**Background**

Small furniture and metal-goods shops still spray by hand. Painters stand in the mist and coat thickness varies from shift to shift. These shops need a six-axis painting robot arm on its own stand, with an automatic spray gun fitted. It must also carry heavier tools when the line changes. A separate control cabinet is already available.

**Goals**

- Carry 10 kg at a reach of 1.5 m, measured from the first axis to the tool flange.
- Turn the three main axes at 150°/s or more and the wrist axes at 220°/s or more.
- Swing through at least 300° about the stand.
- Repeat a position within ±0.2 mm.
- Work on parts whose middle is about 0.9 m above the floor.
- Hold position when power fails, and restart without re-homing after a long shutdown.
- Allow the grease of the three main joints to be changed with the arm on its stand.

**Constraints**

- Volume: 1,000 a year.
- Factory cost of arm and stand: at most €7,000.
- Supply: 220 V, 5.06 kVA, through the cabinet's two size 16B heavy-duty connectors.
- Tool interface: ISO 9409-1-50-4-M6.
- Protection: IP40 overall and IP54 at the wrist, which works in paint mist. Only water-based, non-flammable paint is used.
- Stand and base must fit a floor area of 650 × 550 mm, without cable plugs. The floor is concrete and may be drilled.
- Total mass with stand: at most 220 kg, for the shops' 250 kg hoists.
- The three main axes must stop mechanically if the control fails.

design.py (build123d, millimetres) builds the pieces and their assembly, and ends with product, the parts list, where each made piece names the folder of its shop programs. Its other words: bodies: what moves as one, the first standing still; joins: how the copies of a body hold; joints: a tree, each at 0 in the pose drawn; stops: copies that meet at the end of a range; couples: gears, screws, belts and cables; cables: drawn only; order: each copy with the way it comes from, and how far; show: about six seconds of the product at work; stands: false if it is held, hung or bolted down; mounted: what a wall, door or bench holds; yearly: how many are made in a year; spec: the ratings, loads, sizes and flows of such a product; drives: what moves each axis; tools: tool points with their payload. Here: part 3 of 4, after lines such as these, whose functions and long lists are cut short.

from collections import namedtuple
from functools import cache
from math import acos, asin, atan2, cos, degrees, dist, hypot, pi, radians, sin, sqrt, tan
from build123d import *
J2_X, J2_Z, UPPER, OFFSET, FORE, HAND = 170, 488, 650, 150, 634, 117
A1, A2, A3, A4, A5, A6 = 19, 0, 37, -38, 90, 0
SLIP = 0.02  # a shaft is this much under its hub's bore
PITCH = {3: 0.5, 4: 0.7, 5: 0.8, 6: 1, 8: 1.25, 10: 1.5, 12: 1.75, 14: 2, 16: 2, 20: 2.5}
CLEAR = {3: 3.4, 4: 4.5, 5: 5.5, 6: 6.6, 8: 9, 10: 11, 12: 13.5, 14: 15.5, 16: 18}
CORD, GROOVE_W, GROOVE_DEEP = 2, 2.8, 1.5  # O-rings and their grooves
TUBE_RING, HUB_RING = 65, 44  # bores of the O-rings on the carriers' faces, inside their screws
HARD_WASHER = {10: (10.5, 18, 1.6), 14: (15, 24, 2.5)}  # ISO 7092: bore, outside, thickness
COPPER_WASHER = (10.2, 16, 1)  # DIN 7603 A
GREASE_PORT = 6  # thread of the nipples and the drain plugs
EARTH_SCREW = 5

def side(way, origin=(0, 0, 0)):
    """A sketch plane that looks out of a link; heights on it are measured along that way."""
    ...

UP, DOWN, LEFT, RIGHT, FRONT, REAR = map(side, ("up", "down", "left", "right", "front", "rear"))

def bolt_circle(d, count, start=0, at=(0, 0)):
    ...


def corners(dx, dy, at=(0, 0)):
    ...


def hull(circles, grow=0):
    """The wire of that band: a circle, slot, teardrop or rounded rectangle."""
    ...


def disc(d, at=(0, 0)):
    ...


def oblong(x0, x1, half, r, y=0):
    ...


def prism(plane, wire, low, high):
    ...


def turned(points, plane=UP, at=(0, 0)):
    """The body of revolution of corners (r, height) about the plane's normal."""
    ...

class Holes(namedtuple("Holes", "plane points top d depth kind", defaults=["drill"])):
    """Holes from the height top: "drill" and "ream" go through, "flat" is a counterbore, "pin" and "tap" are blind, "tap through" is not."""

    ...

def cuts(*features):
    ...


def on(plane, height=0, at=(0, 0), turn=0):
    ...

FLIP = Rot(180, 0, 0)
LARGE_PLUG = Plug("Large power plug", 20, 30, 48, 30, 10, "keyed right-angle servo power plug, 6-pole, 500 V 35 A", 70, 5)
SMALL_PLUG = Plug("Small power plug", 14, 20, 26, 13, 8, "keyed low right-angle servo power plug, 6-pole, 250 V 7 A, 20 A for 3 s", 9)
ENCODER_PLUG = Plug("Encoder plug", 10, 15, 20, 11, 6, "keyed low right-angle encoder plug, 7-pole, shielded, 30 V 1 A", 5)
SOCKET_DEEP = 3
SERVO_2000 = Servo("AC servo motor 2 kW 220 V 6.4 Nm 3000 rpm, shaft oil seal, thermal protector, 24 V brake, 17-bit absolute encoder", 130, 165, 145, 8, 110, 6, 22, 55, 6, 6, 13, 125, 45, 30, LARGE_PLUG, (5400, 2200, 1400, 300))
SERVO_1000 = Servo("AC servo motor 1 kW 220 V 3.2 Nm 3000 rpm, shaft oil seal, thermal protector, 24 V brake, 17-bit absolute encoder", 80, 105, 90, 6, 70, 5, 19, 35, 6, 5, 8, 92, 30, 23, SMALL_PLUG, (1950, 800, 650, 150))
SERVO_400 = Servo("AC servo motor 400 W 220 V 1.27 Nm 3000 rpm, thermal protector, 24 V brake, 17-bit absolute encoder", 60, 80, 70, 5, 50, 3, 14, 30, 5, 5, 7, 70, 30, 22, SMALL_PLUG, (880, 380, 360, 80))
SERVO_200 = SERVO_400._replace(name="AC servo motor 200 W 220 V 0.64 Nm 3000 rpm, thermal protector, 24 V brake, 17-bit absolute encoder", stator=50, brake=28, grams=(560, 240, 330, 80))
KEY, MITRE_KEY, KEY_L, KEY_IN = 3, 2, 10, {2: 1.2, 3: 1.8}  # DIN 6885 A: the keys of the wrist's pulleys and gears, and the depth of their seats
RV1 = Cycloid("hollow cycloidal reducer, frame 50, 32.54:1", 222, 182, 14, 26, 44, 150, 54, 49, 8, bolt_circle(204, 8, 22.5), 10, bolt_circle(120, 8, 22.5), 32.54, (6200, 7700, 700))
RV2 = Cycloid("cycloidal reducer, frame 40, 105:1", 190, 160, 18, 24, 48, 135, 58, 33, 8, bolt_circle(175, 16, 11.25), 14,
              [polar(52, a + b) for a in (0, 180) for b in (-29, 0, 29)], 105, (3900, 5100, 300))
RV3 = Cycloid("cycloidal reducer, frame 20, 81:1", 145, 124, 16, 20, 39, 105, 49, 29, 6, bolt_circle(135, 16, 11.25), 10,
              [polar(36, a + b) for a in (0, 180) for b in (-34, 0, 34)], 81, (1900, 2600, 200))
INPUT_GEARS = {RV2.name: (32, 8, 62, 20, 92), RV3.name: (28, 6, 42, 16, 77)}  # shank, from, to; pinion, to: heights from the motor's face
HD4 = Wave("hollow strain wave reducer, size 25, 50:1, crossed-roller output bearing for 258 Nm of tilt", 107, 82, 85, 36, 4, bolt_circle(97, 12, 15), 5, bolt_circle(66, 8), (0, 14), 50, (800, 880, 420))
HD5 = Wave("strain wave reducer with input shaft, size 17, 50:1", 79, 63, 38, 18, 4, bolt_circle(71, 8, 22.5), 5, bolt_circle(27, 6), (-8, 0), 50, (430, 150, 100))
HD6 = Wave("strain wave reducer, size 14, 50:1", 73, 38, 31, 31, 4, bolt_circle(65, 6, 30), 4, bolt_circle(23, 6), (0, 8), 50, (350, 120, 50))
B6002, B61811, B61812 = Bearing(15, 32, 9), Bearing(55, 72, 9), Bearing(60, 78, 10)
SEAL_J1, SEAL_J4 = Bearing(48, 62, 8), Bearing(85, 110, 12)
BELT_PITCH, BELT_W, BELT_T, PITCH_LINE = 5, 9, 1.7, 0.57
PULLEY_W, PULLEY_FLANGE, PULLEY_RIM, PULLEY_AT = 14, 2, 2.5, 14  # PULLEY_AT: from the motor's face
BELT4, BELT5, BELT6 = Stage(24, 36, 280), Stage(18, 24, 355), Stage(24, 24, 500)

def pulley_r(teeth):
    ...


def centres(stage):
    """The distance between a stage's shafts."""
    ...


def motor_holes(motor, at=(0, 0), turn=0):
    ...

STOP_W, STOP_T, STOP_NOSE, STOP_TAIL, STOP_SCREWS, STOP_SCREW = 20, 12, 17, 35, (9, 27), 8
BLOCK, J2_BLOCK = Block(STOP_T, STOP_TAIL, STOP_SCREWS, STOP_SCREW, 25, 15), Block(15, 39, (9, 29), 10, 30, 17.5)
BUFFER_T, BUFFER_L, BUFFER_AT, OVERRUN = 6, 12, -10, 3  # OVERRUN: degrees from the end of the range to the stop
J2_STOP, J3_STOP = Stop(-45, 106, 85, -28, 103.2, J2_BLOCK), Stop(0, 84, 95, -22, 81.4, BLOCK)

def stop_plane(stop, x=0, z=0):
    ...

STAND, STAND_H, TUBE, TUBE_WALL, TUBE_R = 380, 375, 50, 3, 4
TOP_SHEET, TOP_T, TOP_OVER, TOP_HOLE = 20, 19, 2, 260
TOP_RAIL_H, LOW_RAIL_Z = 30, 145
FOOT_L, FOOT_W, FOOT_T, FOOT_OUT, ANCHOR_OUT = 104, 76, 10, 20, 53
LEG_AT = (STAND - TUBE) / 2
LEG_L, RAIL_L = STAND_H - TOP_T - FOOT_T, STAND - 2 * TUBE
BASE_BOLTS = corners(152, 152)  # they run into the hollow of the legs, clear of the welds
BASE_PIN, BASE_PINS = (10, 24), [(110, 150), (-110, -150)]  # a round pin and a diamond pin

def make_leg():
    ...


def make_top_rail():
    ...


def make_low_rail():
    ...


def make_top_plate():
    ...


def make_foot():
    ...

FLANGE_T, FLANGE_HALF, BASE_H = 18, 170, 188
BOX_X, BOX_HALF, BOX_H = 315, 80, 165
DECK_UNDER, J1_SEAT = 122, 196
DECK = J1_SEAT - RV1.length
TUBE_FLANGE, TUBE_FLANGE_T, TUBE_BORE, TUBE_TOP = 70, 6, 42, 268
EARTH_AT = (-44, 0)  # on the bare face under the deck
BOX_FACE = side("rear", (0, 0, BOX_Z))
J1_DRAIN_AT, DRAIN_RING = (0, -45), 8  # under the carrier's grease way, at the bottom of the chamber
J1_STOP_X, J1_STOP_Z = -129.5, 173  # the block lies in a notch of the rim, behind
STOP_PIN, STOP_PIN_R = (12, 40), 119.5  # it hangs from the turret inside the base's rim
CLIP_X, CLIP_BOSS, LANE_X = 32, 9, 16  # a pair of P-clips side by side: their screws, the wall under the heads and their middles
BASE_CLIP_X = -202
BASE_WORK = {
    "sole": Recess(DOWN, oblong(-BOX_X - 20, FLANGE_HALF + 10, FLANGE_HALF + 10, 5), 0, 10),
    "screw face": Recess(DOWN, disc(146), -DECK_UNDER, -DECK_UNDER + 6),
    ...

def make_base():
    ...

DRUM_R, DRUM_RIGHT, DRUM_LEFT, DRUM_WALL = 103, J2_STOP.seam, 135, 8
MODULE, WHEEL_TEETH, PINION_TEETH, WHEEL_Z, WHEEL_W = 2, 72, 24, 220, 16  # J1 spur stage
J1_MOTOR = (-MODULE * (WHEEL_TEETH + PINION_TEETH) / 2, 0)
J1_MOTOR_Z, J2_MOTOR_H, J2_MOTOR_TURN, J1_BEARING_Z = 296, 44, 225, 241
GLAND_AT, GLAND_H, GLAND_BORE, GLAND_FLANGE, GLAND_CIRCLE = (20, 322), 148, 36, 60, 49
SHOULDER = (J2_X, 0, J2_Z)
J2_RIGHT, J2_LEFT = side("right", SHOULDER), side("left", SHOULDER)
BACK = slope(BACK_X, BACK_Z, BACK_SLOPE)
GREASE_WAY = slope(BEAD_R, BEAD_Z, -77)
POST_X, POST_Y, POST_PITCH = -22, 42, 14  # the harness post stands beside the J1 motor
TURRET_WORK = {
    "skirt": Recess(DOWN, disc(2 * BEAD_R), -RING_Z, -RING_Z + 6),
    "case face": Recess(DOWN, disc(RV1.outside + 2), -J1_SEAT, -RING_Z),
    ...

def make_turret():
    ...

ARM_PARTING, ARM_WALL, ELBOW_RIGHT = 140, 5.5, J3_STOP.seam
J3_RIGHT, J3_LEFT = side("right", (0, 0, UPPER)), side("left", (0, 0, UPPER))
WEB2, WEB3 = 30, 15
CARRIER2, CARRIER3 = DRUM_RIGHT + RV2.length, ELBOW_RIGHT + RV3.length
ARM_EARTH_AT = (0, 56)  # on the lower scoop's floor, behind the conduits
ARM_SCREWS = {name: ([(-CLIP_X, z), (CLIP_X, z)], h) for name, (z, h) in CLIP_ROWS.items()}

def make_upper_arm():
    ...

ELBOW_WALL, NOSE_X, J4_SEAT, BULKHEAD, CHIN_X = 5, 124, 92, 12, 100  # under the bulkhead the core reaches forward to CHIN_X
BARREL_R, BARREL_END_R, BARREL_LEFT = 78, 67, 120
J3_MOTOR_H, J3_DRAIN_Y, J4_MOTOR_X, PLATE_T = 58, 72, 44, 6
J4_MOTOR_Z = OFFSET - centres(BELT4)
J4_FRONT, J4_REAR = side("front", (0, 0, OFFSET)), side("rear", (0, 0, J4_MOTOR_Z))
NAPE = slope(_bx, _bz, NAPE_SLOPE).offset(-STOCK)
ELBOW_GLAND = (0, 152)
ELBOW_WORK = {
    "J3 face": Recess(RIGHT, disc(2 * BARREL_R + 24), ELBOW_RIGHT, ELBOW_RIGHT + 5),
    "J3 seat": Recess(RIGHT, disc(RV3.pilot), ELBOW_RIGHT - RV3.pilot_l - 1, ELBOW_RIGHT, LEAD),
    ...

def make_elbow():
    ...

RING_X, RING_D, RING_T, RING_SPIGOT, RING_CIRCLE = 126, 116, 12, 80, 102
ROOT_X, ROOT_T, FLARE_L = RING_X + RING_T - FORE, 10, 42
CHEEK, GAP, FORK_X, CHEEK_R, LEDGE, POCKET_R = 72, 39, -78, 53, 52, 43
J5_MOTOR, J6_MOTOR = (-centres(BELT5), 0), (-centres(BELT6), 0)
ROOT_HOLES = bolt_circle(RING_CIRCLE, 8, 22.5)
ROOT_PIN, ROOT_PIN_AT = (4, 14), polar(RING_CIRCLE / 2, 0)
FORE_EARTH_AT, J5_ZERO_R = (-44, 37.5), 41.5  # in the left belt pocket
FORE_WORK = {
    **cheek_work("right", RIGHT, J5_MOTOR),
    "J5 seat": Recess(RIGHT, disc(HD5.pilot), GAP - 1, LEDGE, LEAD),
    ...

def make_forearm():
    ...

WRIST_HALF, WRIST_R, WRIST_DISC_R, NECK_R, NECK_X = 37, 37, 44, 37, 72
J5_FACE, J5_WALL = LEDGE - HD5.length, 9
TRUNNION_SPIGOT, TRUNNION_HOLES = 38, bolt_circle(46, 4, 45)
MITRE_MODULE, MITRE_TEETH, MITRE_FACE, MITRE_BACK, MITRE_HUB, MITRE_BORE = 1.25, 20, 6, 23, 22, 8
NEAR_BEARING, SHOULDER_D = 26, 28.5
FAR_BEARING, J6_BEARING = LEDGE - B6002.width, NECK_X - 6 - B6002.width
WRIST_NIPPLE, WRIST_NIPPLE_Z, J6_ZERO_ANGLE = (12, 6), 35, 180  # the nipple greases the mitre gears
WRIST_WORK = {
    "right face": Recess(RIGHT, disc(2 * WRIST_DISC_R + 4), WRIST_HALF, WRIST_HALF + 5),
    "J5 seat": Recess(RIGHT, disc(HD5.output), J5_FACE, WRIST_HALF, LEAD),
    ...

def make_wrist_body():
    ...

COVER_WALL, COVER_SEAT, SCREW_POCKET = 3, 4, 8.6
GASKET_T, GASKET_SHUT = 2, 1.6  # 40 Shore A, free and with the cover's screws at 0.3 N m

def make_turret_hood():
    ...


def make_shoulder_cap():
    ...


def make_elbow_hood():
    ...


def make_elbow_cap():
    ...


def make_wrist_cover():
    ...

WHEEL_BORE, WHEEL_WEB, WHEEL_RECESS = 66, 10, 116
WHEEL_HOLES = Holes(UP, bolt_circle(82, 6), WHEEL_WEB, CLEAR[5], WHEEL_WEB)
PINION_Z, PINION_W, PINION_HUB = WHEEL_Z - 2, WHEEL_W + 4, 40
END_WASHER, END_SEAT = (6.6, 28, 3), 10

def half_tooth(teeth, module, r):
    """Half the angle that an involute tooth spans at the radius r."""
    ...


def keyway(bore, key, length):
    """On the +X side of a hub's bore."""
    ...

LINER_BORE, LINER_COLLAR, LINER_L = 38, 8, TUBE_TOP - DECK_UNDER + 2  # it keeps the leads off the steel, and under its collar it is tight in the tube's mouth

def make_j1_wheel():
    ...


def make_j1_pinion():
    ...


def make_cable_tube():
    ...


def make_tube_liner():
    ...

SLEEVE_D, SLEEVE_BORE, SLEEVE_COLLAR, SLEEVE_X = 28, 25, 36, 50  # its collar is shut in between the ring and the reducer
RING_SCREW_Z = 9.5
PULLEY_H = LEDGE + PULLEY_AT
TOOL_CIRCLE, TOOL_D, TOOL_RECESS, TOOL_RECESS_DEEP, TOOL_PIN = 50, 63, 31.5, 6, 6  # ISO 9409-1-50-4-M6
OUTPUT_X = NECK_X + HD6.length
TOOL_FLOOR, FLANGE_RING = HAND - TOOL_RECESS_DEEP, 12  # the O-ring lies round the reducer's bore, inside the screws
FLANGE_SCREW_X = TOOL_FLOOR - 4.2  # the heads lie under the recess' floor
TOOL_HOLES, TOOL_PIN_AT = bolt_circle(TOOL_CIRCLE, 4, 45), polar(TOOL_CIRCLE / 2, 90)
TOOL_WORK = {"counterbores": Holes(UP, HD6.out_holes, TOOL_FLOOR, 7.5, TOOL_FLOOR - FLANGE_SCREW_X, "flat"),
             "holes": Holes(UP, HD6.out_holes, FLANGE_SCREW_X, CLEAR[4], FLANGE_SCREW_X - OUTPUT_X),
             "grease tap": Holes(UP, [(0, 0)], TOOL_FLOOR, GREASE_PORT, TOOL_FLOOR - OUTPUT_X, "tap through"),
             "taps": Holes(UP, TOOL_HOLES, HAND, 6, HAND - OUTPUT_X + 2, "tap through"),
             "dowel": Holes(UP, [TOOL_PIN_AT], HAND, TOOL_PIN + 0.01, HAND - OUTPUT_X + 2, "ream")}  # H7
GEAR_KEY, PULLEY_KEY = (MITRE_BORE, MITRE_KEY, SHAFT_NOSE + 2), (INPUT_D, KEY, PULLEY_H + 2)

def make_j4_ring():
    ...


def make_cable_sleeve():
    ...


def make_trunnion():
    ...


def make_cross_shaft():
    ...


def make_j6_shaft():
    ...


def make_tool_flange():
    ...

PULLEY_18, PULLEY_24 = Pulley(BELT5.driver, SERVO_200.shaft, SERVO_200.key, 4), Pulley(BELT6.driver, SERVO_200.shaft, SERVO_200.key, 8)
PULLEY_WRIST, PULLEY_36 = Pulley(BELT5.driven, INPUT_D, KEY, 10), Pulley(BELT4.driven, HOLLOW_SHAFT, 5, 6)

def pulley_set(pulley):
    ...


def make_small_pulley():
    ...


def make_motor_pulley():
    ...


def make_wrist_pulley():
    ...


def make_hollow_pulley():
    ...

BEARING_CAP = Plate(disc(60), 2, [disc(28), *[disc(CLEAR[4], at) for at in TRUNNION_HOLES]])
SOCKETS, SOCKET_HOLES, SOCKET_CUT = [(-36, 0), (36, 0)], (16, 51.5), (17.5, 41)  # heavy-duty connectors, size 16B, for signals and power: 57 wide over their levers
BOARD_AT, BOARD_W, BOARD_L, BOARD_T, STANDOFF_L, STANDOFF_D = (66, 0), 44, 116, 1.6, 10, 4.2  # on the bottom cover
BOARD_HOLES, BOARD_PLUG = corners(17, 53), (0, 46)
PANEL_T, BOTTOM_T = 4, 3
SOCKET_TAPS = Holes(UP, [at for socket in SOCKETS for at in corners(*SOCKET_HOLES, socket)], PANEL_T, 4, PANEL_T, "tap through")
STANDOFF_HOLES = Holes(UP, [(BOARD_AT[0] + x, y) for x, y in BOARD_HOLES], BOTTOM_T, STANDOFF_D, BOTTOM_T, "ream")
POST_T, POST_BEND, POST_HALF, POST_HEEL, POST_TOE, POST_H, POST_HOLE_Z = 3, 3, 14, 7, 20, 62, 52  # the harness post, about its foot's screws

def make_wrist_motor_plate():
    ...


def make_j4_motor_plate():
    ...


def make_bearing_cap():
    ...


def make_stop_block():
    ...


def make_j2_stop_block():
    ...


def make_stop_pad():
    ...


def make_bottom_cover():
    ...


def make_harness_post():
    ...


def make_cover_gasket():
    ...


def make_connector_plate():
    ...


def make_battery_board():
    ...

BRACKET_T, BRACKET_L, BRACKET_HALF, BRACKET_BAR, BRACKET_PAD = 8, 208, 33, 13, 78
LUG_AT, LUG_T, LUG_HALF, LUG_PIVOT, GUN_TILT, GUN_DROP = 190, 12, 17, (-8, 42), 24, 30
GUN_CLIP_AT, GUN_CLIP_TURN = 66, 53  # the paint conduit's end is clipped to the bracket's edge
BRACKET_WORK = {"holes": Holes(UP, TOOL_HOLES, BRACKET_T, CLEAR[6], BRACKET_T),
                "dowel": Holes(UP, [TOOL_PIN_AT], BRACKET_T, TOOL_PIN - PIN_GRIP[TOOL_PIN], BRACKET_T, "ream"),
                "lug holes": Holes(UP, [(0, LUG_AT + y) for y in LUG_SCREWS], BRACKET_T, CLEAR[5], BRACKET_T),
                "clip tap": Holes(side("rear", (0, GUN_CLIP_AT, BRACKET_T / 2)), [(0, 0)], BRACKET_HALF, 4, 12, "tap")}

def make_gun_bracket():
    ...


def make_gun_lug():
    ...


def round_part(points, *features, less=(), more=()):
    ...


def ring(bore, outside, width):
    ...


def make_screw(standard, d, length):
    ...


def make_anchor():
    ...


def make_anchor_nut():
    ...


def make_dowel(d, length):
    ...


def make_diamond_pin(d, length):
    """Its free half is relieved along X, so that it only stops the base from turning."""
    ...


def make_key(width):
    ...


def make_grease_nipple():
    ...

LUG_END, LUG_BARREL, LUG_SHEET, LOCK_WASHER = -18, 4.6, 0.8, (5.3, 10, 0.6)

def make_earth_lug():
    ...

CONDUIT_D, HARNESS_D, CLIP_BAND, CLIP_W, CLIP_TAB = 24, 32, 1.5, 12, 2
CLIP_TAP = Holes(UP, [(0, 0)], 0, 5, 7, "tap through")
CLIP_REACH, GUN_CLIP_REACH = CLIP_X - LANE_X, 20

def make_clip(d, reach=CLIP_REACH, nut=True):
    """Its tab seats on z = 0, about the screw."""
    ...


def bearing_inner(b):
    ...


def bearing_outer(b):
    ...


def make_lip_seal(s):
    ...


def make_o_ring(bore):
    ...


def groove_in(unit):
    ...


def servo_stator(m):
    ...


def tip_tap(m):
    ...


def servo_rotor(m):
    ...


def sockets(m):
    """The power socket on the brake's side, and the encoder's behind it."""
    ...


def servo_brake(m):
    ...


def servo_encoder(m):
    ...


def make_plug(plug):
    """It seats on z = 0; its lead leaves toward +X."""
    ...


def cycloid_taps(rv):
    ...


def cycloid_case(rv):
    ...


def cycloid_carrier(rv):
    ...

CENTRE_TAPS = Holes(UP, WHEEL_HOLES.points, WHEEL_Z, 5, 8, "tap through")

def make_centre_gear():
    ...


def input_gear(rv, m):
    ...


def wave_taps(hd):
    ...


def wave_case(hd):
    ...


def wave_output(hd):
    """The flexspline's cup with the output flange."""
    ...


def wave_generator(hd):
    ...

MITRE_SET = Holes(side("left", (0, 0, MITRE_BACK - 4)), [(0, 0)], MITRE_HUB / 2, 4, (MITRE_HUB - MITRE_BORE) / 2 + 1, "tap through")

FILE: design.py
def make_mitre_gear():
    """Its cone's apex is the origin."""
    cone, c = MITRE_MODULE * MITRE_TEETH / 2 / sin(pi / 4), sin(pi / 4)
    root, tip, toe = -1.25 * MITRE_MODULE, MITRE_MODULE, 1 - MITRE_FACE / cone
    half = lambda w: (cone + w) * sin(radians(half_tooth(MITRE_TEETH / c, MITRE_MODULE, cone + w)))
    flank = lambda hand, k: [Vector(k * (cone + w) * c, k * hand * half(w), k * (cone - w) * c) for w in (root - 0.4, 0, tip)]

    def section(k):
        a, b = flank(1, k), flank(-1, k)
        return Wire([Edge.make_three_point_arc(*a), Edge.make_line(a[2], b[2]), Edge.make_three_point_arc(*b[::-1]), Edge.make_line(b[0], a[0])])

    tooth = Solid.make_loft([section(toe), section(1)], ruled=True)
    heel = ((cone + root) * c, (cone - root) * c)
    blank = [(MITRE_BORE / 2, heel[1] * toe + 0.8), (heel[0] * toe - 0.8, heel[1] * toe + 0.8), (heel[0] * toe, heel[1] * toe), heel, (heel[0] - 0.8, heel[1] + 0.8), (MITRE_HUB / 2, heel[1] + 1.6),
             (MITRE_HUB / 2, MITRE_BACK), (MITRE_BORE / 2, MITRE_BACK)]
    return round_part(blank, MITRE_SET, less=[keyway(MITRE_BORE, MITRE_KEY, MITRE_BACK)], more=[tooth.rotate(Axis.Z, k * 360 / MITRE_TEETH) for k in range(MITRE_TEETH)])


def make_belt(stage):
    """About the motor's shaft, running toward +X; its teeth are left off."""
    wheels = [(0, 0, pulley_r(stage.driver) + 0.02), (centres(stage), 0, pulley_r(stage.driven) + 0.02)]
    with BuildPart() as belt:
        with BuildSketch():
            add(Face(hull(wheels, BELT_T)))
            add(Face(hull(wheels)), mode=Mode.SUBTRACT)
        extrude(amount=BELT_W / 2, both=True)
    return belt.part


GLAND_L, GLAND_IN, GLAND_WAY = 34, 18, 29


def make_gland():
    r = (GLAND_BORE - 0.2) / 2
    return round_part([(GLAND_WAY / 2, -GLAND_IN, 1.5), (r, -GLAND_IN), (r, 0), (GLAND_FLANGE / 2, 0), (GLAND_FLANGE / 2, 4), (18, 4), (18, 14), (20, 14), (20, GLAND_L - 2), (18, GLAND_L), (GLAND_WAY / 2, GLAND_L)],
                      Holes(UP, bolt_circle(GLAND_CIRCLE, 4, 45), 4, CLEAR[4], 4))


SOCKET_IN = 20


def make_socket():
    with BuildPart() as socket:
        with BuildSketch():
            RectangleRounded(43, 113, 5)
            with Locations(corners(*SOCKET_HOLES)):
                Circle(CLEAR[4] / 2, mode=Mode.SUBTRACT)
        extrude(amount=4)
        add(prism(UP, hull(oblong(-21, 21, 46, 5)), 4, 29))
        add([prism(FRONT, hull([(way * 24, 15, 7), (way * 42, 30, 4)]), *x) for way in (1, -1) for x in ((-28.5, -20), (20, 28.5))])  # the locking levers
        add(prism(UP, hull(oblong(-17, 17, 42, 3)), 12, 29), mode=Mode.SUBTRACT)
        add(prism(UP, hull(oblong(-14, 14, 36, 2)), 12, 24))
        add(prism(UP, hull(oblong(0.4 - SOCKET_CUT[0], SOCKET_CUT[0] - 0.4, SOCKET_CUT[1] - 0.4, 3)), -SOCKET_IN, 0))
    return socket.part


GUN_PORTS, GUN_PORT_Z = [(x, -24) for x in (-10, 0, 10)], -34
GUN_TAP = Holes(side("right", (GUN_DROP, 0, 0)), [(0, 0)], 0, 8, 14, "tap through")
GUN_EARTH = Holes(RIGHT, [(0, 0)], 31, EARTH_SCREW, 10, "tap")


def make_spray_gun():
    """It sprays along +Z and hangs by the tab on its +X side."""
    with BuildPart() as gun:
        add(turned([(0, -66), (7, -66), (8, -65), (8, -55), (5, -54), (5, -50), (15, -50), (16.5, -48), (16.5, -28), (13, -28), (13, 27), (18, 28), (18, 42), (13, 45), (12, 50), (2, 50), (1, 53), (0, 53)]))
        add(prism(UP, hull(oblong(-17, 17, 17, 4)), -28, 24))
        add([prism(UP, hull(oblong(x - 3, x + 3, 4, 1.5)), 44, 61) for x in (-9.5, 9.5)])
        add(prism(RIGHT, hull([(GUN_DROP, 0, 11), (10, 0, 15)]), -14, 0))
        add(prism(UP, hull(oblong(-16, 16, 8, 2, -23)), -22, 8))
        add([prism(UP, hull(disc(8, at)), GUN_PORT_Z, -22) for at in GUN_PORTS])
        add([turned([(0, 16), (3.5, 16), (3.5, 24), (6, 24), (6, 32), (0, 32)], side("rear", (0, 0, z))) for z in (-8, 12)])
        add(cuts(GUN_TAP, GUN_EARTH), mode=Mode.SUBTRACT)
    return gun.part


# ---------------------------------------------------------------- where everything stands
F0 = Pos(0, 0, STAND_H) * Rot(0, 0, -90)
F1 = F0 * Rot(0, 0, A1)
F2 = F1 * Pos(*SHOULDER) * Rot(0, A2, 0)
F3 = F2 * Pos(0, 0, UPPER) * Rot(0, A3, 0)
F4 = F3 * Pos(FORE, 0, OFFSET) * Rot(A4, 0, 0)
F5 = F4 * Rot(0, A5, 0)
F6 = F5 * Rot(A6, 0, 0)
FRAMES = {"base": F0, "turret": F1, "upper arm": F2, "elbow": F3, "forearm": F4, "wrist": F5, "flange": F6}

LEGS = corners(LEG_AT, LEG_AT)
FEET = [Pos(x, y) * Rot(0, 0, 0 if x > 0 else 180) for x, y in LEGS]
RAILS = [Rot(0, 0, 90 * k) * Pos(LEG_AT, 0) * Rot(90, 0, 0) for k in range(4)]
AT_PANEL = F0 * on(BOX_FACE, BOX_X)
AT_BOTTOM = F0 * Pos(0, 0, -BOTTOM_T)
AT_BOARD = AT_BOTTOM * Pos(*BOARD_AT, STANDOFF_L)
AT_DIAMOND = F0 * on(UP, -BASE_PIN[1] / 2, BASE_PINS[1], degrees(atan2(*BASE_PINS[0][::-1])))
AT_RV1, AT_RV2, AT_RV3 = F1 * on(DOWN, -J1_SEAT), F1 * on(J2_RIGHT, DRUM_RIGHT), F3 * on(RIGHT, ELBOW_RIGHT)
AT_OUT1, AT_OUT2, AT_OUT3 = F0 * on(DOWN, -J1_SEAT), F2 * on(RIGHT, DRUM_RIGHT), F2 * on(J3_RIGHT, ELBOW_RIGHT)
AT_HD4, AT_HD5, AT_HD6 = F3 * on(J4_FRONT, J4_SEAT), F4 * on(LEFT, -LEDGE), F5 * on(FRONT, NECK_X)
AT_OUT4, AT_OUT5, AT_OUT6 = F4 * on(FRONT, J4_SEAT - FORE), F5 * on(LEFT, -LEDGE), F6 * on(FRONT, NECK_X)
AT_J4_PLATE = F3 * on(J4_REAR, -J4_MOTOR_X - PLATE_T)
AT_PLATE5, AT_PLATE6 = F4 * on(RIGHT, LEDGE, J5_MOTOR), F4 * on(LEFT, LEDGE, J6_MOTOR)
MOTORS = {1: (SERVO_2000, "turret", F1 * on(DOWN, -J1_MOTOR_Z, J1_MOTOR)),
          2: (SERVO_2000, "turret", F1 * on(J2_RIGHT, J2_MOTOR_H, turn=J2_MOTOR_TURN)),
          3: (SERVO_1000, "elbow", F3 * on(RIGHT, J3_MOTOR_H, turn=90)),
          4: (SERVO_400, "elbow", F3 * on(FRONT, J4_MOTOR_X, (0, J4_MOTOR_Z), 90)),
          5: (SERVO_200, "forearm", AT_PLATE5 * Rot(0, 0, 90)),
          6: (SERVO_200, "forearm", AT_PLATE6 * Rot(0, 0, -90))}
M1, M2, M3, M4, M5, M6 = (place for _, _, place in MOTORS.values())
HUBS = {2: (RV2, AT_OUT2 * Pos(0, 0, RV2.length), WEB2), 3: (RV3, AT_OUT3 * Pos(0, 0, RV3.length), WEB3)}
AT_POST = F1 * on(UP, J1_MOTOR_Z, (POST_X, POST_Y))
AT_POST_CLIP = AT_POST * on(side("rear", (0, 0, POST_HOLE_Z)), -POST_TOE)
ARM_CLIPS = [F2 * on(RIGHT, h - CLIP_BOSS, at, 180 * (at[0] < 0)) for points, h in ARM_SCREWS.values() for at in points]
BASE_CLIPS = [F0 * on(DOWN, -CLIP_BOSS, (BASE_CLIP_X, way * CLIP_X), 90 * way) for way in (1, -1)]
HARNESS_CLIPS, CONDUIT_CLIPS = [*ARM_CLIPS[::2], BASE_CLIPS[0]], [*ARM_CLIPS[1::2], BASE_CLIPS[1], AT_POST_CLIP]
AT_STOPS = [F0 * on(UP, J1_STOP_Z, (J1_STOP_X, 0), 90), F1 * on(stop_plane(J2_STOP, J2_X, J2_Z), J2_STOP.r, (0, -J2_STOP.seam)), F3 * on(stop_plane(J3_STOP), J3_STOP.r, (0, -J3_STOP.seam))]
AT_PADS = [place * on(side(way, (0, BUFFER_AT, STOP_T / 2)), STOP_W / 2) for place in AT_STOPS for way in ("front", "rear")]
AT_PINION = F1 * on(UP, PINION_Z, J1_MOTOR)
AT_WHEEL = F1 * Rot(0, 0, 180 / WHEEL_TEETH)
AT_RING = F4 * on(FRONT, RING_X - FORE)
AT_CROSS, AT_J6_SHAFT = F5 * on(LEFT), F5 * on(FRONT, turn=180 / MITRE_TEETH)
SHAFT_BEARINGS = [place * Pos(0, 0, z) for place, far in ((AT_CROSS, FAR_BEARING), (AT_J6_SHAFT, J6_BEARING)) for z in (NEAR_BEARING, far)]
ON_SHAFT = Pos(0, 0, PULLEY_AT)
AT_P36 = F3 * on(J4_FRONT, J4_MOTOR_X + PULLEY_AT + PULLEY_W) * FLIP
AT_P5, AT_P6 = AT_HD5 * Pos(0, 0, -PULLEY_AT - PULLEY_W), AT_CROSS * Pos(0, 0, PULLEY_H + PULLEY_W) * FLIP
AT_KEYS = {name: place * on(side("front", (0, 0, low + KEY_L / 2)), d / 2 - KEY_IN[key], turn=90)
           for name, place, (d, key, low) in (("Gear key-1", AT_CROSS, GEAR_KEY), ("Gear key-2", AT_J6_SHAFT, GEAR_KEY), ("Pulley key-1", AT_CROSS, PULLEY_KEY))}
AT_NIPPLES = [F1 * on(GREASE_WAY), F5 * on(UP, WRIST_NIPPLE_Z, WRIST_NIPPLE)]
IN_BELT = Pos(0, 0, PULLEY_AT + PULLEY_W / 2)
AT_BRACKET = F6 * on(FRONT, HAND)
AT_LUG = AT_BRACKET * Plane((LUG_T / 2, LUG_AT, 0), (0, 1, 0), (-1, 0, 0)).location
AT_GUN = F6 * Pos(HAND - LUG_PIVOT[1], LUG_T / 2, LUG_AT + LUG_PIVOT[0]) * Rot(0, GUN_TILT, 0) * Pos(-GUN_DROP, 0, 0)
AT_GLANDS = [F1 * on(RIGHT, GLAND_H, GLAND_AT), F3 * on(RIGHT, ELBOW_RIGHT, ELBOW_GLAND)]
AT_GUN_CLIP = AT_BRACKET * BRACKET_WORK["clip tap"].places(BRACKET_HALF)[0] * FLIP * Rot(0, 0, GUN_CLIP_TURN)
AT_EARTHS = {"base": F0 * on(DOWN, -DECK_UNDER, EARTH_AT), "upper arm": F2 * on(RIGHT, CARRIER2 + WEB2, ARM_EARTH_AT, -90),
             "forearm": F4 * on(LEFT, LEDGE, FORE_EARTH_AT), "flange": AT_GUN * GUN_EARTH.places(GUN_EARTH.top)[0] * Rot(0, 0, 90)}
PLUG_TURNS = {1: (115, 40), 2: (90, 150), 3: (0, 0), 4: (18, 18), 5: (0, 0), 6: (180, 180)}  # of the power and the encoder plug, about their sockets
PLUGS = [(k, plug, place * hole.places(hole.top)[0] * Rot(0, 0, turn))
         for k, (motor, _, place) in MOTORS.items() for plug, hole, turn in zip((motor.plug, ENCODER_PLUG), sockets(motor), PLUG_TURNS[k])]

Fixing = namedtuple("Fixing", "size length body places standard", defaults=["ISO4762"])


def spread(place, points, height, flip=False):
    return [place * Pos(*at, height) * (FLIP if flip else Pos()) for at in points]


def into(frame, holes, under_head):
    return [frame * place for place in holes.places(holes.top + under_head)]


def motor_screws(k, length):
    motor, body, place = MOTORS[k]
    return Fixing(motor.screw, length, body, spread(place, motor_holes(motor), -motor.flange, True))


def carrier_screws(k, length):
    rv, face, web = HUBS[k]
    return Fixing(rv.out_screw, length, "upper arm", spread(face, rv.out_holes, web + HARD_WASHER[rv.out_screw][2]))


def drain_plug(link, hole):
    return Fixing(hole.d, 8, link, into(FRAMES[link], hole, -1), "ISO4026")


def set_screw(place, hole, shaft_r, length, body):
    return Fixing(hole.d, length, body, [place * hole.places(shaft_r + length)[0]], "ISO4026")


def pulley_screw(place, pulley, body):
    return set_screw(place, pulley_set(pulley), (pulley.bore - SLIP) / 2, pulley.set_screw, body)


def earth_screw(link, length=10):
    return Fixing(EARTH_SCREW, length, link, [AT_EARTHS[link] * Pos(0, 0, LUG_SHEET + LOCK_WASHER[2])])


def stop_screws(k, link, block=BLOCK):
    return Fixing(block.screw, block.screw_l, link, spread(AT_STOPS[k - 1], [(0, y) for y in block.screws], block.thickness), "ISO7380")


def clip_screws(link, places, wall):
    return Fixing(CLIP_TAP.d, wall + CLIP_TAP.depth, link, [place * Pos(0, 0, wall) for place in places], "ISO7380")


# Screws are set in thread-locker, which also seals the flush plugs. Those of the ABS covers have a nylon patch instead, and the earth screws and grease plugs their washers.
# The pad's four screws stand proud, ready for a valve block. The faces of the trunnion and of the J5 output are laid in liquid gasket.
SCREWS = {
    "Base bolt": Fixing(16, 40, "base", spread(F0, BASE_BOLTS, FLANGE_T + 3)),
    "J1 carrier screw": Fixing(10, 40, "base", spread(F0, RV1.out_holes, DECK_UNDER, True)),
    "Earth screw": earth_screw("base"),
    "J1 drain plug": drain_plug("base", BASE_WORK["J1 drain tap"]),
    "J1 stop screw": stop_screws(1, "base"),
    "Base clip screw": clip_screws("base", BASE_CLIPS, CLIP_BOSS),
    "Bottom cover screw": Fixing(4, 10, "base", into(F0, BASE_WORK["cover taps"], BOTTOM_T)),
    "Panel screw": Fixing(5, 12, "base", into(F0, BASE_WORK["plate taps"], PANEL_T)),
    "Socket screw": Fixing(4, 8, "base", into(AT_PANEL, SOCKET_TAPS, 4)),
    "Board screw": Fixing(3, 6, "base", spread(AT_BOARD, BOARD_HOLES, BOARD_T)),
    "J1 case screw": Fixing(8, 40, "turret", spread(AT_RV1, RV1.case_holes, RV1.flange)),
    "Wheel screw": Fixing(5, 16, "J1 centre gear", spread(AT_WHEEL, WHEEL_HOLES.points, WHEEL_Z + WHEEL_WEB)),
    "J1 gear screw": Fixing(SERVO_2000.tip_screw, 30, "J1 rotor", spread(AT_PINION, [(0, 0)], END_SEAT - END_WASHER[2], True)),
    "J1 motor screw": motor_screws(1, 25),
    "J2 motor screw": motor_screws(2, 25),
    "J2 case screw": Fixing(8, 40, "turret", spread(AT_RV2, RV2.case_holes, RV2.flange)),
    "J2 gear screw": Fixing(6, 50, "J2 rotor", spread(M2, [(0, 0)], INPUT_GEARS[RV2.name][-1])),
    "Turret hood screw": Fixing(4, 12, "turret", into(F1, TURRET_WORK["hood taps"], COVER_SEAT)),
    "Shoulder cap screw": Fixing(4, 12, "turret", into(F1, TURRET_WORK["cap taps"], COVER_SEAT)),
    "Turret gland screw": Fixing(4, 12, "turret", into(F1, TURRET_WORK["gland taps"], 4)),
    "J2 stop screw": stop_screws(2, "turret", J2_BLOCK),
    "Post screw": Fixing(5, 12, "turret", into(F1, TURRET_WORK["post taps"], POST_T)),
    "Post clip screw": clip_screws("turret", [AT_POST_CLIP], POST_T),
    "J2 drain plug": drain_plug("turret", TURRET_WORK["J2 drain tap"]),
    "J2 carrier screw": carrier_screws(2, 50),
    "J3 carrier screw": carrier_screws(3, 30),

    "Grease plug": Fixing(10, 12, "upper arm", [face * Pos(0, 0, web + COPPER_WASHER[2]) for _, face, web in HUBS.values()]),
    "Clip screw": clip_screws("upper arm", ARM_CLIPS, CLIP_BOSS),
    "Arm earth screw": earth_screw("upper arm"),
    "J3 drain plug": drain_plug("elbow", ELBOW_WORK["J3 drain tap"]),
    "J3 case screw": Fixing(6, 35, "elbow", spread(AT_RV3, RV3.case_holes, RV3.flange)),
    "J3 gear screw": Fixing(5, 55, "J3 rotor", spread(M3, [(0, 0)], INPUT_GEARS[RV3.name][-1])),
    "J3 motor screw": motor_screws(3, 20),
    "J4 motor screw": motor_screws(4, 12),
    "J4 plate screw": Fixing(4, 12, "elbow", into(F3, ELBOW_WORK["plate taps"], PLATE_T)),
    "J4 case screw": Fixing(4, 25, "elbow", spread(AT_HD4, HD4.case_holes, HD4.flange[1])),
    "J4 motor set screw": pulley_screw(M4 * ON_SHAFT, PULLEY_24, "J4 rotor"),
    "J4 input set screw": pulley_screw(AT_P36, PULLEY_36, "J4 input"),
    "Elbow hood screw": Fixing(4, 12, "elbow", into(F3, ELBOW_WORK["hood taps"], COVER_SEAT)),
    "Elbow cap screw": Fixing(4, 12, "elbow", into(F3, ELBOW_WORK["cap taps"], COVER_SEAT)),
    "Elbow gland screw": Fixing(4, 12, "elbow", into(F3, ELBOW_WORK["gland taps"], 4)),
    "J3 stop screw": stop_screws(3, "elbow"),
    "Pad screw": Fixing(6, 16, "elbow", into(F3, ELBOW_WORK["pad taps"], 8)),
    "Ring screw": Fixing(HD4.out_screw, 16, "forearm", spread(AT_RING, HD4.out_holes, RING_SCREW_Z)),
    "Forearm screw": Fixing(5, 20, "forearm", spread(F4 * on(FRONT), ROOT_HOLES, ROOT_X + ROOT_T)),
    "Forearm earth screw": earth_screw("forearm", 8),
    "J5 case screw": Fixing(4, 16, "forearm", spread(AT_HD5, HD5.case_holes, HD5.flange[0], True)),
    "J5 motor screw": motor_screws(5, 12),
    "J6 motor screw": motor_screws(6, 12),
    "J5 plate screw": Fixing(4, 12, "forearm", into(F4, FORE_WORK["right plate taps"], PLATE_T)),
    "J6 plate screw": Fixing(4, 12, "forearm", into(F4, FORE_WORK["left plate taps"], PLATE_T)),
    "J5 motor set screw": pulley_screw(M5 * ON_SHAFT, PULLEY_18, "J5 rotor"),
    "J5 input set screw": pulley_screw(AT_P5, PULLEY_WRIST, "J5 input"),
    "J6 motor set screw": pulley_screw(M6 * ON_SHAFT, PULLEY_24, "J6 rotor"),
    "J6 input set screw": pulley_screw(AT_P6, PULLEY_WRIST, "cross shaft"),
    "Right cover screw": Fixing(4, 12, "forearm", into(F4, FORE_WORK["right cover taps"], GASKET_SHUT + COVER_SEAT)),
    "Left cover screw": Fixing(4, 12, "forearm", into(F4, FORE_WORK["left cover taps"], GASKET_SHUT + COVER_SEAT)),
    "Wrist drain plug": drain_plug("wrist", WRIST_WORK["gear drain tap"]),
    "J5 output screw": Fixing(5, 16, "wrist", spread(AT_OUT5, HD5.out_holes, HD5.length + J5_WALL)),
    "Trunnion screw": Fixing(4, 25, "wrist", spread(AT_CROSS, TRUNNION_HOLES, LEDGE + BEARING_CAP.thickness)),
    "J6 case screw": Fixing(4, 16, "wrist", spread(AT_HD6, HD6.case_holes, HD6.flange[1])),
    "Cross gear set screw": set_screw(AT_CROSS, MITRE_SET, (MITRE_BORE - SLIP) / 2, 6, "cross shaft"),
    "J6 gear set screw": set_screw(AT_J6_SHAFT, MITRE_SET, (MITRE_BORE - SLIP) / 2, 6, "J6 shaft"),
    "Generator screw": Fixing(4, 10, "J6 shaft", spread(AT_J6_SHAFT, [(0, 0)], NECK_X + 10)),
    "Flange screw": Fixing(4, 12, "flange", spread(F6 * on(FRONT), HD6.out_holes, FLANGE_SCREW_X)),
    "Flange plug": Fixing(GREASE_PORT, 6, "flange", into(F6 * on(FRONT), TOOL_WORK["grease tap"], -1), "ISO4026"),
    "Bracket screw": Fixing(6, 20, "flange", spread(AT_BRACKET, TOOL_HOLES, BRACKET_T)),
    "Lug screw": Fixing(5, 20, "flange", spread(AT_BRACKET, BRACKET_WORK["lug holes"].points, BRACKET_T)),
    "Gun screw": Fixing(8, 25, "flange", spread(AT_LUG, [LUG_PIVOT], LUG_T)),
    "Gun earth screw": earth_screw("flange"),
    "Gun clip screw": Fixing(4, 10, "flange", spread(AT_GUN_CLIP, [(0, 0)], -CLIP_TAB, True)),
}


def screws(name):
    fixing = SCREWS[name]
    return copies(make_screw(fixing.standard, fixing.size, fixing.length), *fixing.places)


def copies(piece, *places):
    return [piece.moved(place) for place in places]


def carrier_washers(k):
    rv, face, web = HUBS[k]
    return copies(ring(*HARD_WASHER[rv.out_screw]), *spread(face, rv.out_holes, web))


def plugs(kind):
    return copies(make_plug(kind), *[place for _, plug, place in PLUGS if plug is kind])


if __name__ == "__main__":
    assembly = Compound(children=[
        *copies(make_top_plate(), Pos(0, 0, STAND_H - TOP_T)),  # Top plate
        *copies(make_leg(), *[Pos(*at, FOOT_T + LEG_L / 2) * Rot(0, 0, 90 * k) for k, at in enumerate(LEGS)]),  # Leg
        *copies(make_top_rail(), *[Pos(0, 0, STAND_H - TOP_T - TOP_RAIL_H / 2) * place for place in RAILS]),  # Top rail
        *copies(make_low_rail(), *[Pos(0, 0, LOW_RAIL_Z) * place for place in RAILS]),  # Low rail
        *copies(make_foot(), *FEET),  # Foot
        *copies(make_anchor(), *[place * Pos(ANCHOR_OUT, 0) for place in FEET]),  # Anchor
        *copies(ring(13, 24, 2.5), *[place * Pos(ANCHOR_OUT, 0, FOOT_T) for place in FEET]),  # Anchor washer
        *copies(make_anchor_nut(), *[place * Pos(ANCHOR_OUT, 0, FOOT_T + 2.5) for place in FEET]),  # Anchor nut
        F0 * Pos(*BASE_PINS[0], -BASE_PIN[1] / 2) * make_dowel(*BASE_PIN),  # Base dowel-1
        AT_DIAMOND * make_diamond_pin(*BASE_PIN),  # Diamond pin-1
        F0 * make_base(),  # Base-1
        *copies(ring(17, 30, 3), *spread(F0, BASE_BOLTS, FLANGE_T)),  # Base washer
        AT_PANEL * make_connector_plate(),  # Connector plate-1
        *copies(make_socket(), *spread(AT_PANEL, SOCKETS, PANEL_T)),  # Base connector
        AT_BOTTOM * make_bottom_cover(),  # Bottom cover-1
        *copies(ring(3, STANDOFF_D, STANDOFF_L), *spread(AT_BOTTOM, STANDOFF_HOLES.points, 0)),  # Standoff
        AT_BOARD * make_battery_board(),  # Battery board-1
        F0 * Pos(0, 0, DECK - TUBE_FLANGE_T) * make_cable_tube(),  # Cable tube-1
        F0 * Pos(0, 0, DECK - GROOVE_DEEP / 2) * make_o_ring(TUBE_RING),  # Tube seal-1
        F0 * Pos(0, 0, TUBE_TOP - LINER_L) * make_tube_liner(),  # Tube liner-1
        F0 * Pos(*J1_DRAIN_AT, DECK - GROOVE_DEEP / 2) * make_o_ring(DRAIN_RING),  # Drain seal-1
        *copies(make_earth_lug(), *AT_EARTHS.values()),  # Earth lug
        *copies(ring(*LOCK_WASHER), *[place * Pos(0, 0, LUG_SHEET) for place in AT_EARTHS.values()]),  # Earth washer
        *copies(make_stop_block(), AT_STOPS[0], AT_STOPS[2]),  # Stop block
        AT_STOPS[1] * make_j2_stop_block(),  # J2 stop block-1
        *copies(make_stop_pad(), *AT_PADS),  # Stop pad
        F1 * Pos(STOP_PIN_R, 0, J1_STOP_Z) * make_dowel(*STOP_PIN),  # Stop pin-1
        AT_OUT1 * cycloid_carrier(RV1),  # J1 carrier-1
        AT_RV1 * cycloid_case(RV1),  # J1 case-1
        AT_WHEEL * make_centre_gear(),  # J1 centre gear-1
        AT_WHEEL * Pos(0, 0, WHEEL_Z) * make_j1_wheel(),  # J1 wheel-1
        AT_PINION * make_j1_pinion(),  # J1 pinion-1
        AT_PINION * Pos(0, 0, END_SEAT - END_WASHER[2]) * ring(*END_WASHER),  # End washer-1
        F1 * Pos(0, 0, J1_BEARING_Z) * bearing_inner(B61812),  # Centre bearing inner-1
        F1 * Pos(0, 0, J1_BEARING_Z) * bearing_outer(B61812),  # Centre bearing outer-1
        F1 * Pos(0, 0, J1_BEARING_Z + B61812.width + 1) * make_lip_seal(SEAL_J1),  # J1 lip seal-1
        AT_RV1 * Pos(0, 0, -RV1.pilot_l / 2) * make_o_ring(groove_in(RV1)),  # J1 case seal-1
        F1 * make_turret(),  # Turret-1
        F1 * on(BACK) * make_turret_hood(),  # Turret hood-1
        F1 * on(J2_LEFT, DRUM_LEFT) * make_shoulder_cap(),  # Shoulder cap-1
        *copies(make_grease_nipple(), *AT_NIPPLES),  # Grease nipple
        *copies(make_gland(), *AT_GLANDS),  # Harness gland
        AT_POST * make_harness_post(),  # Harness post-1
        *copies(servo_stator(SERVO_2000), M1, M2),  # Main stator
        *copies(servo_rotor(SERVO_2000), M1, M2),  # Main rotor
        *copies(servo_brake(SERVO_2000), M1, M2),  # Main brake
        *copies(servo_encoder(SERVO_2000), M1, M2),  # Main encoder
        *copies(make_o_ring(SERVO_2000.pilot), *[place * Pos(0, 0, GROOVE_DEEP / 2) for place in (M1, M2)]),  # Main motor seal
        AT_RV2 * cycloid_case(RV2),  # J2 case-1
        AT_OUT2 * cycloid_carrier(RV2),  # J2 carrier-1
        M2 * input_gear(RV2, SERVO_2000),  # J2 input gear-1
        AT_RV2 * Pos(0, 0, -RV2.pilot_l / 2) * make_o_ring(groove_in(RV2)),  # J2 case seal-1
        F2 * make_upper_arm(),  # Upper arm-1
        *copies(make_o_ring(HUB_RING), *[face * Pos(0, 0, GROOVE_DEEP / 2) for _, face, _ in HUBS.values()]),  # Hub seal
        *carrier_washers(2),  # J2 carrier washer
        *carrier_washers(3),  # J3 carrier washer
        *copies(ring(*COPPER_WASHER), *[face * Pos(0, 0, web) for _, face, web in HUBS.values()]),  # Plug washer
        *copies(make_clip(CONDUIT_D), *CONDUIT_CLIPS),  # Conduit clip
        *copies(make_clip(HARNESS_D), *HARNESS_CLIPS),  # Harness clip
        AT_RV3 * cycloid_case(RV3),  # J3 case-1
        AT_OUT3 * cycloid_carrier(RV3),  # J3 carrier-1
        M3 * input_gear(RV3, SERVO_1000),  # J3 input gear-1
        AT_RV3 * Pos(0, 0, -RV3.pilot_l / 2) * make_o_ring(groove_in(RV3)),  # J3 case seal-1
        F3 * make_elbow(),  # Elbow-1
        F3 * on(NAPE) * make_elbow_hood(),  # Elbow hood-1
        F3 * on(LEFT, BARREL_LEFT) * make_elbow_cap(),  # Elbow cap-1
        M3 * servo_stator(SERVO_1000),  # J3 stator-1
        M3 * servo_rotor(SERVO_1000),  # J3 rotor-1
        M3 * servo_brake(SERVO_1000),  # J3 brake-1
        M3 * servo_encoder(SERVO_1000),  # J3 encoder-1
        M3 * Pos(0, 0, GROOVE_DEEP / 2) * make_o_ring(SERVO_1000.pilot),  # J3 motor seal-1
        M4 * servo_stator(SERVO_400),  # J4 stator-1
        M4 * servo_rotor(SERVO_400),  # J4 rotor-1
        M4 * servo_brake(SERVO_400),  # J4 brake-1
        M4 * servo_encoder(SERVO_400),  # J4 encoder-1
        AT_J4_PLATE * make_j4_motor_plate(),  # J4 motor plate-1
        *copies(make_motor_pulley(), M4 * ON_SHAFT, M6 * ON_SHAFT),  # Motor pulley
        AT_P36 * make_hollow_pulley(),  # Hollow pulley-1
        M4 * IN_BELT * make_belt(BELT4),  # J4 belt-1
        AT_HD4 * wave_case(HD4),  # J4 circular spline-1
        AT_OUT4 * wave_output(HD4),  # J4 flexspline-1
        AT_HD4 * wave_generator(HD4),  # J4 wave generator-1
        F3 * on(J4_FRONT, NOSE_X - 1 - SEAL_J4.width) * make_lip_seal(SEAL_J4),  # J4 lip seal-1
        AT_RING * make_j4_ring(),  # J4 ring-1
        AT_RING * Pos(*ROOT_PIN_AT, 4) * make_dowel(*ROOT_PIN),  # Forearm dowel-1
        F4 * on(FRONT, SLEEVE_X - FORE) * make_cable_sleeve(),  # Cable sleeve-1
        F4 * make_forearm(),  # Forearm-1
        *copies(make_cover_gasket(), F4 * on(RIGHT, CHEEK), F4 * on(LEFT, CHEEK)),  # Cover gasket
        *copies(make_wrist_cover(), F4 * on(RIGHT, CHEEK + GASKET_SHUT), F4 * on(LEFT, CHEEK + GASKET_SHUT)),  # Wrist cover
        *copies(servo_stator(SERVO_200), M5, M6),  # Wrist stator
        *copies(servo_rotor(SERVO_200), M5, M6),  # Wrist rotor
        *copies(servo_brake(SERVO_200), M5, M6),  # Wrist brake
        *copies(servo_encoder(SERVO_200), M5, M6),  # Wrist encoder
        *copies(make_wrist_motor_plate(), AT_PLATE5, AT_PLATE6),  # Wrist motor plate
        M5 * ON_SHAFT * make_small_pulley(),  # Small pulley-1
        *copies(make_wrist_pulley(), AT_P5, AT_P6),  # Wrist pulley
        AT_PLATE5 * IN_BELT * make_belt(BELT5),  # J5 belt-1
        AT_PLATE6 * IN_BELT * make_belt(BELT6),  # J6 belt-1
        AT_HD5 * wave_case(HD5),  # J5 circular spline-1
        AT_OUT5 * wave_output(HD5),  # J5 flexspline-1
        AT_HD5 * wave_generator(HD5),  # J5 wave generator-1
        F5 * make_wrist_body(),  # Wrist body-1
        AT_CROSS * make_trunnion(),  # Trunnion-1
        AT_CROSS * Pos(0, 0, FAR_BEARING) * bearing_inner(B61811),  # Trunnion bearing inner-1
        AT_CROSS * Pos(0, 0, FAR_BEARING) * bearing_outer(B61811),  # Trunnion bearing outer-1
        AT_CROSS * Pos(0, 0, LEDGE) * make_bearing_cap(),  # Bearing cap-1
        AT_CROSS * make_cross_shaft(),  # Cross shaft-1
        AT_J6_SHAFT * make_j6_shaft(),  # J6 shaft-1
        *copies(make_mitre_gear(), AT_CROSS, AT_J6_SHAFT),  # Mitre gear
        *copies(make_key(MITRE_KEY), AT_KEYS["Gear key-1"], AT_KEYS["Gear key-2"]),  # Gear key
        AT_KEYS["Pulley key-1"] * make_key(KEY),  # Pulley key-1
        *copies(bearing_inner(B6002), *SHAFT_BEARINGS),  # Shaft bearing inner
        *copies(bearing_outer(B6002), *SHAFT_BEARINGS),  # Shaft bearing outer
        AT_HD6 * wave_case(HD6),  # J6 circular spline-1
        AT_HD6 * Pos(0, 0, -GROOVE_DEEP / 2) * make_o_ring(HD6.pilot),  # J6 case seal-1
        AT_OUT6 * wave_output(HD6),  # J6 flexspline-1
        AT_J6_SHAFT * Pos(0, 0, NECK_X) * wave_generator(HD6),  # J6 wave generator-1
        F6 * on(FRONT) * make_tool_flange(),  # Tool flange-1
        F6 * on(FRONT, OUTPUT_X + GROOVE_DEEP / 2) * make_o_ring(FLANGE_RING),  # Flange seal-1
        AT_BRACKET * Pos(*TOOL_PIN_AT, -9) * make_dowel(TOOL_PIN, 16),  # Tool dowel-1
        AT_BRACKET * make_gun_bracket(),  # Gun bracket-1
        AT_LUG * make_gun_lug(),  # Gun lug-1
        AT_GUN * make_spray_gun(),  # Spray gun-1
        AT_GUN_CLIP * make_clip(CONDUIT_D, GUN_CLIP_REACH, nut=False),  # Gun clip-1
        *plugs(LARGE_PLUG),  # Large power plug
        *plugs(SMALL_PLUG),  # Small power plug
        *plugs(ENCODER_PLUG),  # Encoder plug
        *screws("Base bolt"),  # Base bolt
        *screws("J1 carrier screw"),  # J1 carrier screw
        *screws("Earth screw"),  # Earth screw
        *screws("J1 drain plug"),  # J1 drain plug
        *screws("J1 stop screw"),  # J1 stop screw
        *screws("Base clip screw"),  # Base clip screw
        *screws("Bottom cover screw"),  # Bottom cover screw
        *screws("Panel screw"),  # Panel screw
        *screws("Socket screw"),  # Socket screw
        *screws("Board screw"),  # Board screw
        *screws("J1 case screw"),  # J1 case screw
        *screws("Wheel screw"),  # Wheel screw
        *screws("J1 gear screw"),  # J1 gear screw
        *screws("J1 motor screw"),  # J1 motor screw
        *screws("J2 motor screw"),  # J2 motor screw
        *screws("J2 case screw"),  # J2 case screw
        *screws("J2 gear screw"),  # J2 gear screw
        *screws("Turret hood screw"),  # Turret hood screw
        *screws("Shoulder cap screw"),  # Shoulder cap screw
        *screws("Turret gland screw"),  # Turret gland screw
        *screws("J2 stop screw"),  # J2 stop screw
        *screws("Post screw"),  # Post screw
        *screws("Post clip screw"),  # Post clip screw
        *screws("J2 drain plug"),  # J2 drain plug
        *screws("J2 carrier screw"),  # J2 carrier screw
        *screws("J3 carrier screw"),  # J3 carrier screw
        *screws("Grease plug"),  # Grease plug
        *screws("Clip screw"),  # Clip screw
        *screws("Arm earth screw"),  # Arm earth screw
        *screws("J3 drain plug"),  # J3 drain plug
        *screws("J3 case screw"),  # J3 case screw
        *screws("J3 gear screw"),  # J3 gear screw
        *screws("J3 motor screw"),  # J3 motor screw
        *screws("J4 motor screw"),  # J4 motor screw
        *screws("J4 plate screw"),  # J4 plate screw
        *screws("J4 case screw"),  # J4 case screw
        *screws("J4 motor set screw"),  # J4 motor set screw
        *screws("J4 input set screw"),  # J4 input set screw
        *screws("Elbow hood screw"),  # Elbow hood screw
        *screws("Elbow cap screw"),  # Elbow cap screw
        *screws("Elbow gland screw"),  # Elbow gland screw
        *screws("J3 stop screw"),  # J3 stop screw
        *screws("Pad screw"),  # Pad screw
        *screws("Ring screw"),  # Ring screw
        *screws("Forearm screw"),  # Forearm screw
        *screws("Forearm earth screw"),  # Forearm earth screw
        *screws("J5 case screw"),  # J5 case screw
        *screws("J5 motor screw"),  # J5 motor screw
        *screws("J6 motor screw"),  # J6 motor screw
        *screws("J5 plate screw"),  # J5 plate screw
        *screws("J6 plate screw"),  # J6 plate screw
        *screws("J5 motor set screw"),  # J5 motor set screw
        *screws("J5 input set screw"),  # J5 input set screw
        *screws("J6 motor set screw"),  # J6 motor set screw
        *screws("J6 input set screw"),  # J6 input set screw
        *screws("Right cover screw"),  # Right cover screw
        *screws("Left cover screw"),  # Left cover screw
        *screws("Wrist drain plug"),  # Wrist drain plug
        *screws("J5 output screw"),  # J5 output screw
        *screws("Trunnion screw"),  # Trunnion screw
        *screws("J6 case screw"),  # J6 case screw
        *screws("Cross gear set screw"),  # Cross gear set screw
        *screws("J6 gear set screw"),  # J6 gear set screw
        *screws("Generator screw"),  # Generator screw
        *screws("Flange screw"),  # Flange screw
        *screws("Flange plug"),  # Flange plug
        *screws("Bracket screw"),  # Bracket screw
        *screws("Lug screw"),  # Lug screw
        *screws("Gun screw"),  # Gun screw
        *screws("Gun earth screw"),  # Gun earth screw
        *screws("Gun clip screw"),  # Gun clip screw
    ])


# ---------------------------------------------------------------- the product
def point(place, *p):
    return [round(v, 3) for v in (place * Pos(*p)).position]


def heading(place, *way):
    return [round(v, 6) for v in ((place * Pos(*way)).position - place.position).normalized()]


def each(name, count=None):
    return [f"{name}-{k + 1}" for k in range(count or len(SCREWS[name].places))]


def one(*names):
    return [name if name[-1].isdigit() or name[0] == "@" else name + "-1" for name in names]


RED, BLACK, PLASTIC = "#b5103c paint", "#26282a paint", "#2a2c2f plastic"
MADE = {
    ("mild steel S235", "#141816 paint"): ["Top plate", "Leg", "Top rail", "Low rail", "Foot"],
    ("cast iron", BLACK): ["Base"],
    ("ductile iron", RED): ["Turret"],
    ("aluminium A356", RED): ["Upper arm", "Elbow", "Forearm", "Wrist body"],  # heat treated to T6 by the foundry, before milling
    ("ABS", PLASTIC): ["Turret hood", "Shoulder cap", "Elbow hood", "Elbow cap", "Wrist cover"],
    ("case-hardening steel 16MnCr5", "steel"): ["J1 wheel", "J1 pinion"],
    ("steel C45", "blackened steel"): ["Cable tube", "Trunnion", "Cross shaft", "J6 shaft", "Tool flange"],
    ("aluminium 7075-T6", "black anodised aluminium"): ["J4 ring", "Wrist motor plate", "J4 motor plate"],
    ("acetal (POM)", "white plastic"): ["Cable sleeve", "Tube liner"],
    ("aluminium 6061-T6", "aluminium"): ["Small pulley", "Motor pulley", "Wrist pulley", "Hollow pulley", "Gun bracket", "Gun lug"],
    ("mild steel S235", "zinc steel"): ["Bearing cap", "Harness post"],
    ("mild steel S235", BLACK): ["Connector plate", "Bottom cover"],
    ("structural steel S355", "blackened steel"): ["Stop block", "J2 stop block"],
    ("rubber NBR", "black rubber"): ["Cover gasket", "Stop pad"],
    ("FR4", "green plastic"): ["Battery board"],
}


def bought(name, grams=None, finish="steel", material="steel", threads=()):
    return {"bought": name, "finish": finish, "material": material, **({"grams": grams} if grams else {}), **({"threads": list(threads)} if threads else {})}


def stud(d, low, high):
    return [{"male": True, "d": d, "pitch": PITCH[d], "from": [0, 0, high], "to": [0, 0, low]}]


def servo_pieces(name, m):
    threads = ([], *[hole.threads() for hole in (tip_tap(m), *sockets(m))])
    finishes = ("black paint", "steel", "dark grey paint", "black plastic")
    return {f"{name} {part}": bought(m.name, g, f, threads=t) for part, g, f, t in zip(("stator", "rotor", "brake", "encoder"), m.grams, finishes, threads)}


def reducer_pieces(unit, names, *threads):
    return {name: bought(unit.name, g, f, threads=t) for name, g, f, t in zip(names, unit.grams, ("blackened steel", "steel", "steel"), ([], *threads, []))}


def seal(bore):
    return {"bought": f"ORING {bore:g}x{CORD}"}


PIECES = {
    **{name: {"folder": name.lower().replace(" ", "_"), "material": material, "finish": finish} for (material, finish), names in MADE.items() for name in names},
    **{name: {"bought": f"{f.standard} M{f.size}x{f.length}"} for name, f in SCREWS.items()},
    **servo_pieces("Main", SERVO_2000), **servo_pieces("J3", SERVO_1000), **servo_pieces("J4", SERVO_400), **servo_pieces("Wrist", SERVO_200),
    **reducer_pieces(RV1, ("J1 case", "J1 carrier", "J1 centre gear"), cycloid_taps(RV1).threads(), CENTRE_TAPS.threads()),
    **{k: v for n, rv in ((2, RV2), (3, RV3)) for k, v in reducer_pieces(rv, (f"J{n} case", f"J{n} carrier", f"J{n} input gear"), cycloid_taps(rv).threads()).items()},
    **{k: v for n, hd in ((4, HD4), (5, HD5), (6, HD6)) for k, v in reducer_pieces(hd, (f"J{n} circular spline", f"J{n} flexspline", f"J{n} wave generator"), wave_taps(hd).threads()).items()},
    **{f"J{n} belt": bought(f"timing belt HTD {stage.length}-5M-{BELT_W}", stage.length / 28, "black rubber", "rubber") for n, stage in ((4, BELT4), (5, BELT5), (6, BELT6))},
    **{plug.name: bought(plug.bought, plug.grams, "black plastic", "PA6", stud(plug.socket, -SOCKET_DEEP, 0)) for plug in (LARGE_PLUG, SMALL_PLUG, ENCODER_PLUG)},
    **{f"Shaft bearing {part}": {"bought": "BEARING 6002"} for part in ("inner", "outer")},  # the sealed kind, 2RS, which keeps the mitre gears' grease in
    **{f"Centre bearing {part}": bought("ball bearing 61812, 60 x 78 x 10", g) for part, g in (("inner", 45), ("outer", 65))},
    **{f"Trunnion bearing {part}": bought("ball bearing 61811-2RS, 55 x 72 x 9", g) for part, g in (("inner", 33), ("outer", 50))},
    "J1 lip seal": bought("shaft lip seal 48 x 62 x 8 NBR", 14, "black rubber", "rubber NBR"),
    "J4 lip seal": bought("shaft lip seal 85 x 110 x 12 NBR", 55, "black rubber", "rubber NBR"),
    **{f"J{k} case seal": seal(groove_in(rv)) for k, rv in enumerate((RV1, RV2, RV3), 1)},
    **{f"{name} seal": seal(unit.pilot) for name, unit in (("Main motor", SERVO_2000), ("J3 motor", SERVO_1000), ("J6 case", HD6))},
    "Tube seal": seal(TUBE_RING), "Hub seal": seal(HUB_RING), "Drain seal": seal(DRAIN_RING), "Flange seal": seal(FLANGE_RING),
    "End washer": bought("shaft end washer {} x {} x {}".format(*END_WASHER), finish="blackened steel"),
    **{f"{name} key": bought(f"parallel key DIN 6885 A {key} x {key} x {KEY_L}") for name, key in (("Gear", MITRE_KEY), ("Pulley", KEY))},
    **{f"J{k} carrier washer": bought(f"hardened washer ISO 7092 M{rv.out_screw}", finish="blackened steel") for k, (rv, _, _) in HUBS.items()},
    "Plug washer": bought("copper sealing washer DIN 7603 A 10 x 16", finish="copper", material="copper"),
    "Earth lug": bought("crimp ring terminal M5, 2.5 mm2", finish="copper", material="copper"), "Earth washer": bought("serrated lock washer DIN 6798 A 5.3", finish="zinc steel"),
    **{name: bought(f"lined P-clip for {d} mm, with captive M5 nut", grams, "zinc steel", threads=CLIP_TAP.threads()) for name, d, grams in (("Conduit clip", CONDUIT_D, 14), ("Harness clip", HARNESS_D, 18))},
    "Gun clip": bought(f"lined P-clip for {CONDUIT_D} mm", 12, "zinc steel"),
    "Mitre gear": bought("hardened mitre gear, module 1.25, 20 teeth, bore 8 with keyway", 35, threads=MITRE_SET.threads()),
    "Anchor": bought("wedge anchor M12, the part above the floor", 35, "zinc steel", threads=stud(12, 0, 40)),  # 80 mm more stand in the concrete
    "Anchor washer": {"bought": "ISO7089 M12"}, "Anchor nut": {"bought": "ISO4032 M12"}, "Base washer": {"bought": "ISO7089 M16"},
    "Standoff": {"bought": f"STANDOFF M3x{STANDOFF_L}"},
    **{f"{name} dowel": {"bought": "ISO2338 {}x{}".format(*size)} for name, size in (("Base", BASE_PIN), ("Forearm", ROOT_PIN), ("Tool", (TOOL_PIN, 16)))},
    "Diamond pin": bought("diamond dowel pin {} m6 x {}, hardened and ground to ISO 8734".format(*BASE_PIN)), "Stop pin": bought("hardened dowel pin ISO 8734 {} x {}".format(*STOP_PIN)),
    "Grease nipple": bought(f"grease nipple DIN 71412 A M{GREASE_PORT}", 3, "zinc steel", threads=stud(GREASE_PORT, -5, 0)),
    "Base connector": bought("heavy-duty modular bulkhead connector, size 16B, keyed, 500 V 40 A, with shielded signal and earth contacts", 260, "grey paint", "aluminium"),
    "Harness gland": bought(f"flanged conduit gland for {HARNESS_D} mm, with a split sealing insert that grips the cables", 60, "black plastic", "PA6"),
    "Spray gun": bought("automatic air spray gun, 1.3 mm nozzle", 460, "aluminium", "aluminium", GUN_TAP.threads() + GUN_EARTH.threads()),
}


def servo(k, *parts):
    name, copy = {1: ("Main", 1), 2: ("Main", 2), 3: ("J3", 1), 4: ("J4", 1), 5: ("Wrist", 1), 6: ("Wrist", 2)}[k]
    return [f"{name} {part}-{copy}" for part in parts or ("stator", "rotor", "brake", "encoder")]

def plug_names(k):
    return [f"{plug.name}-{sum(p[1] is plug for p in PLUGS[:i + 1])}" for i, (axis, plug, _) in enumerate(PLUGS) if axis == k]
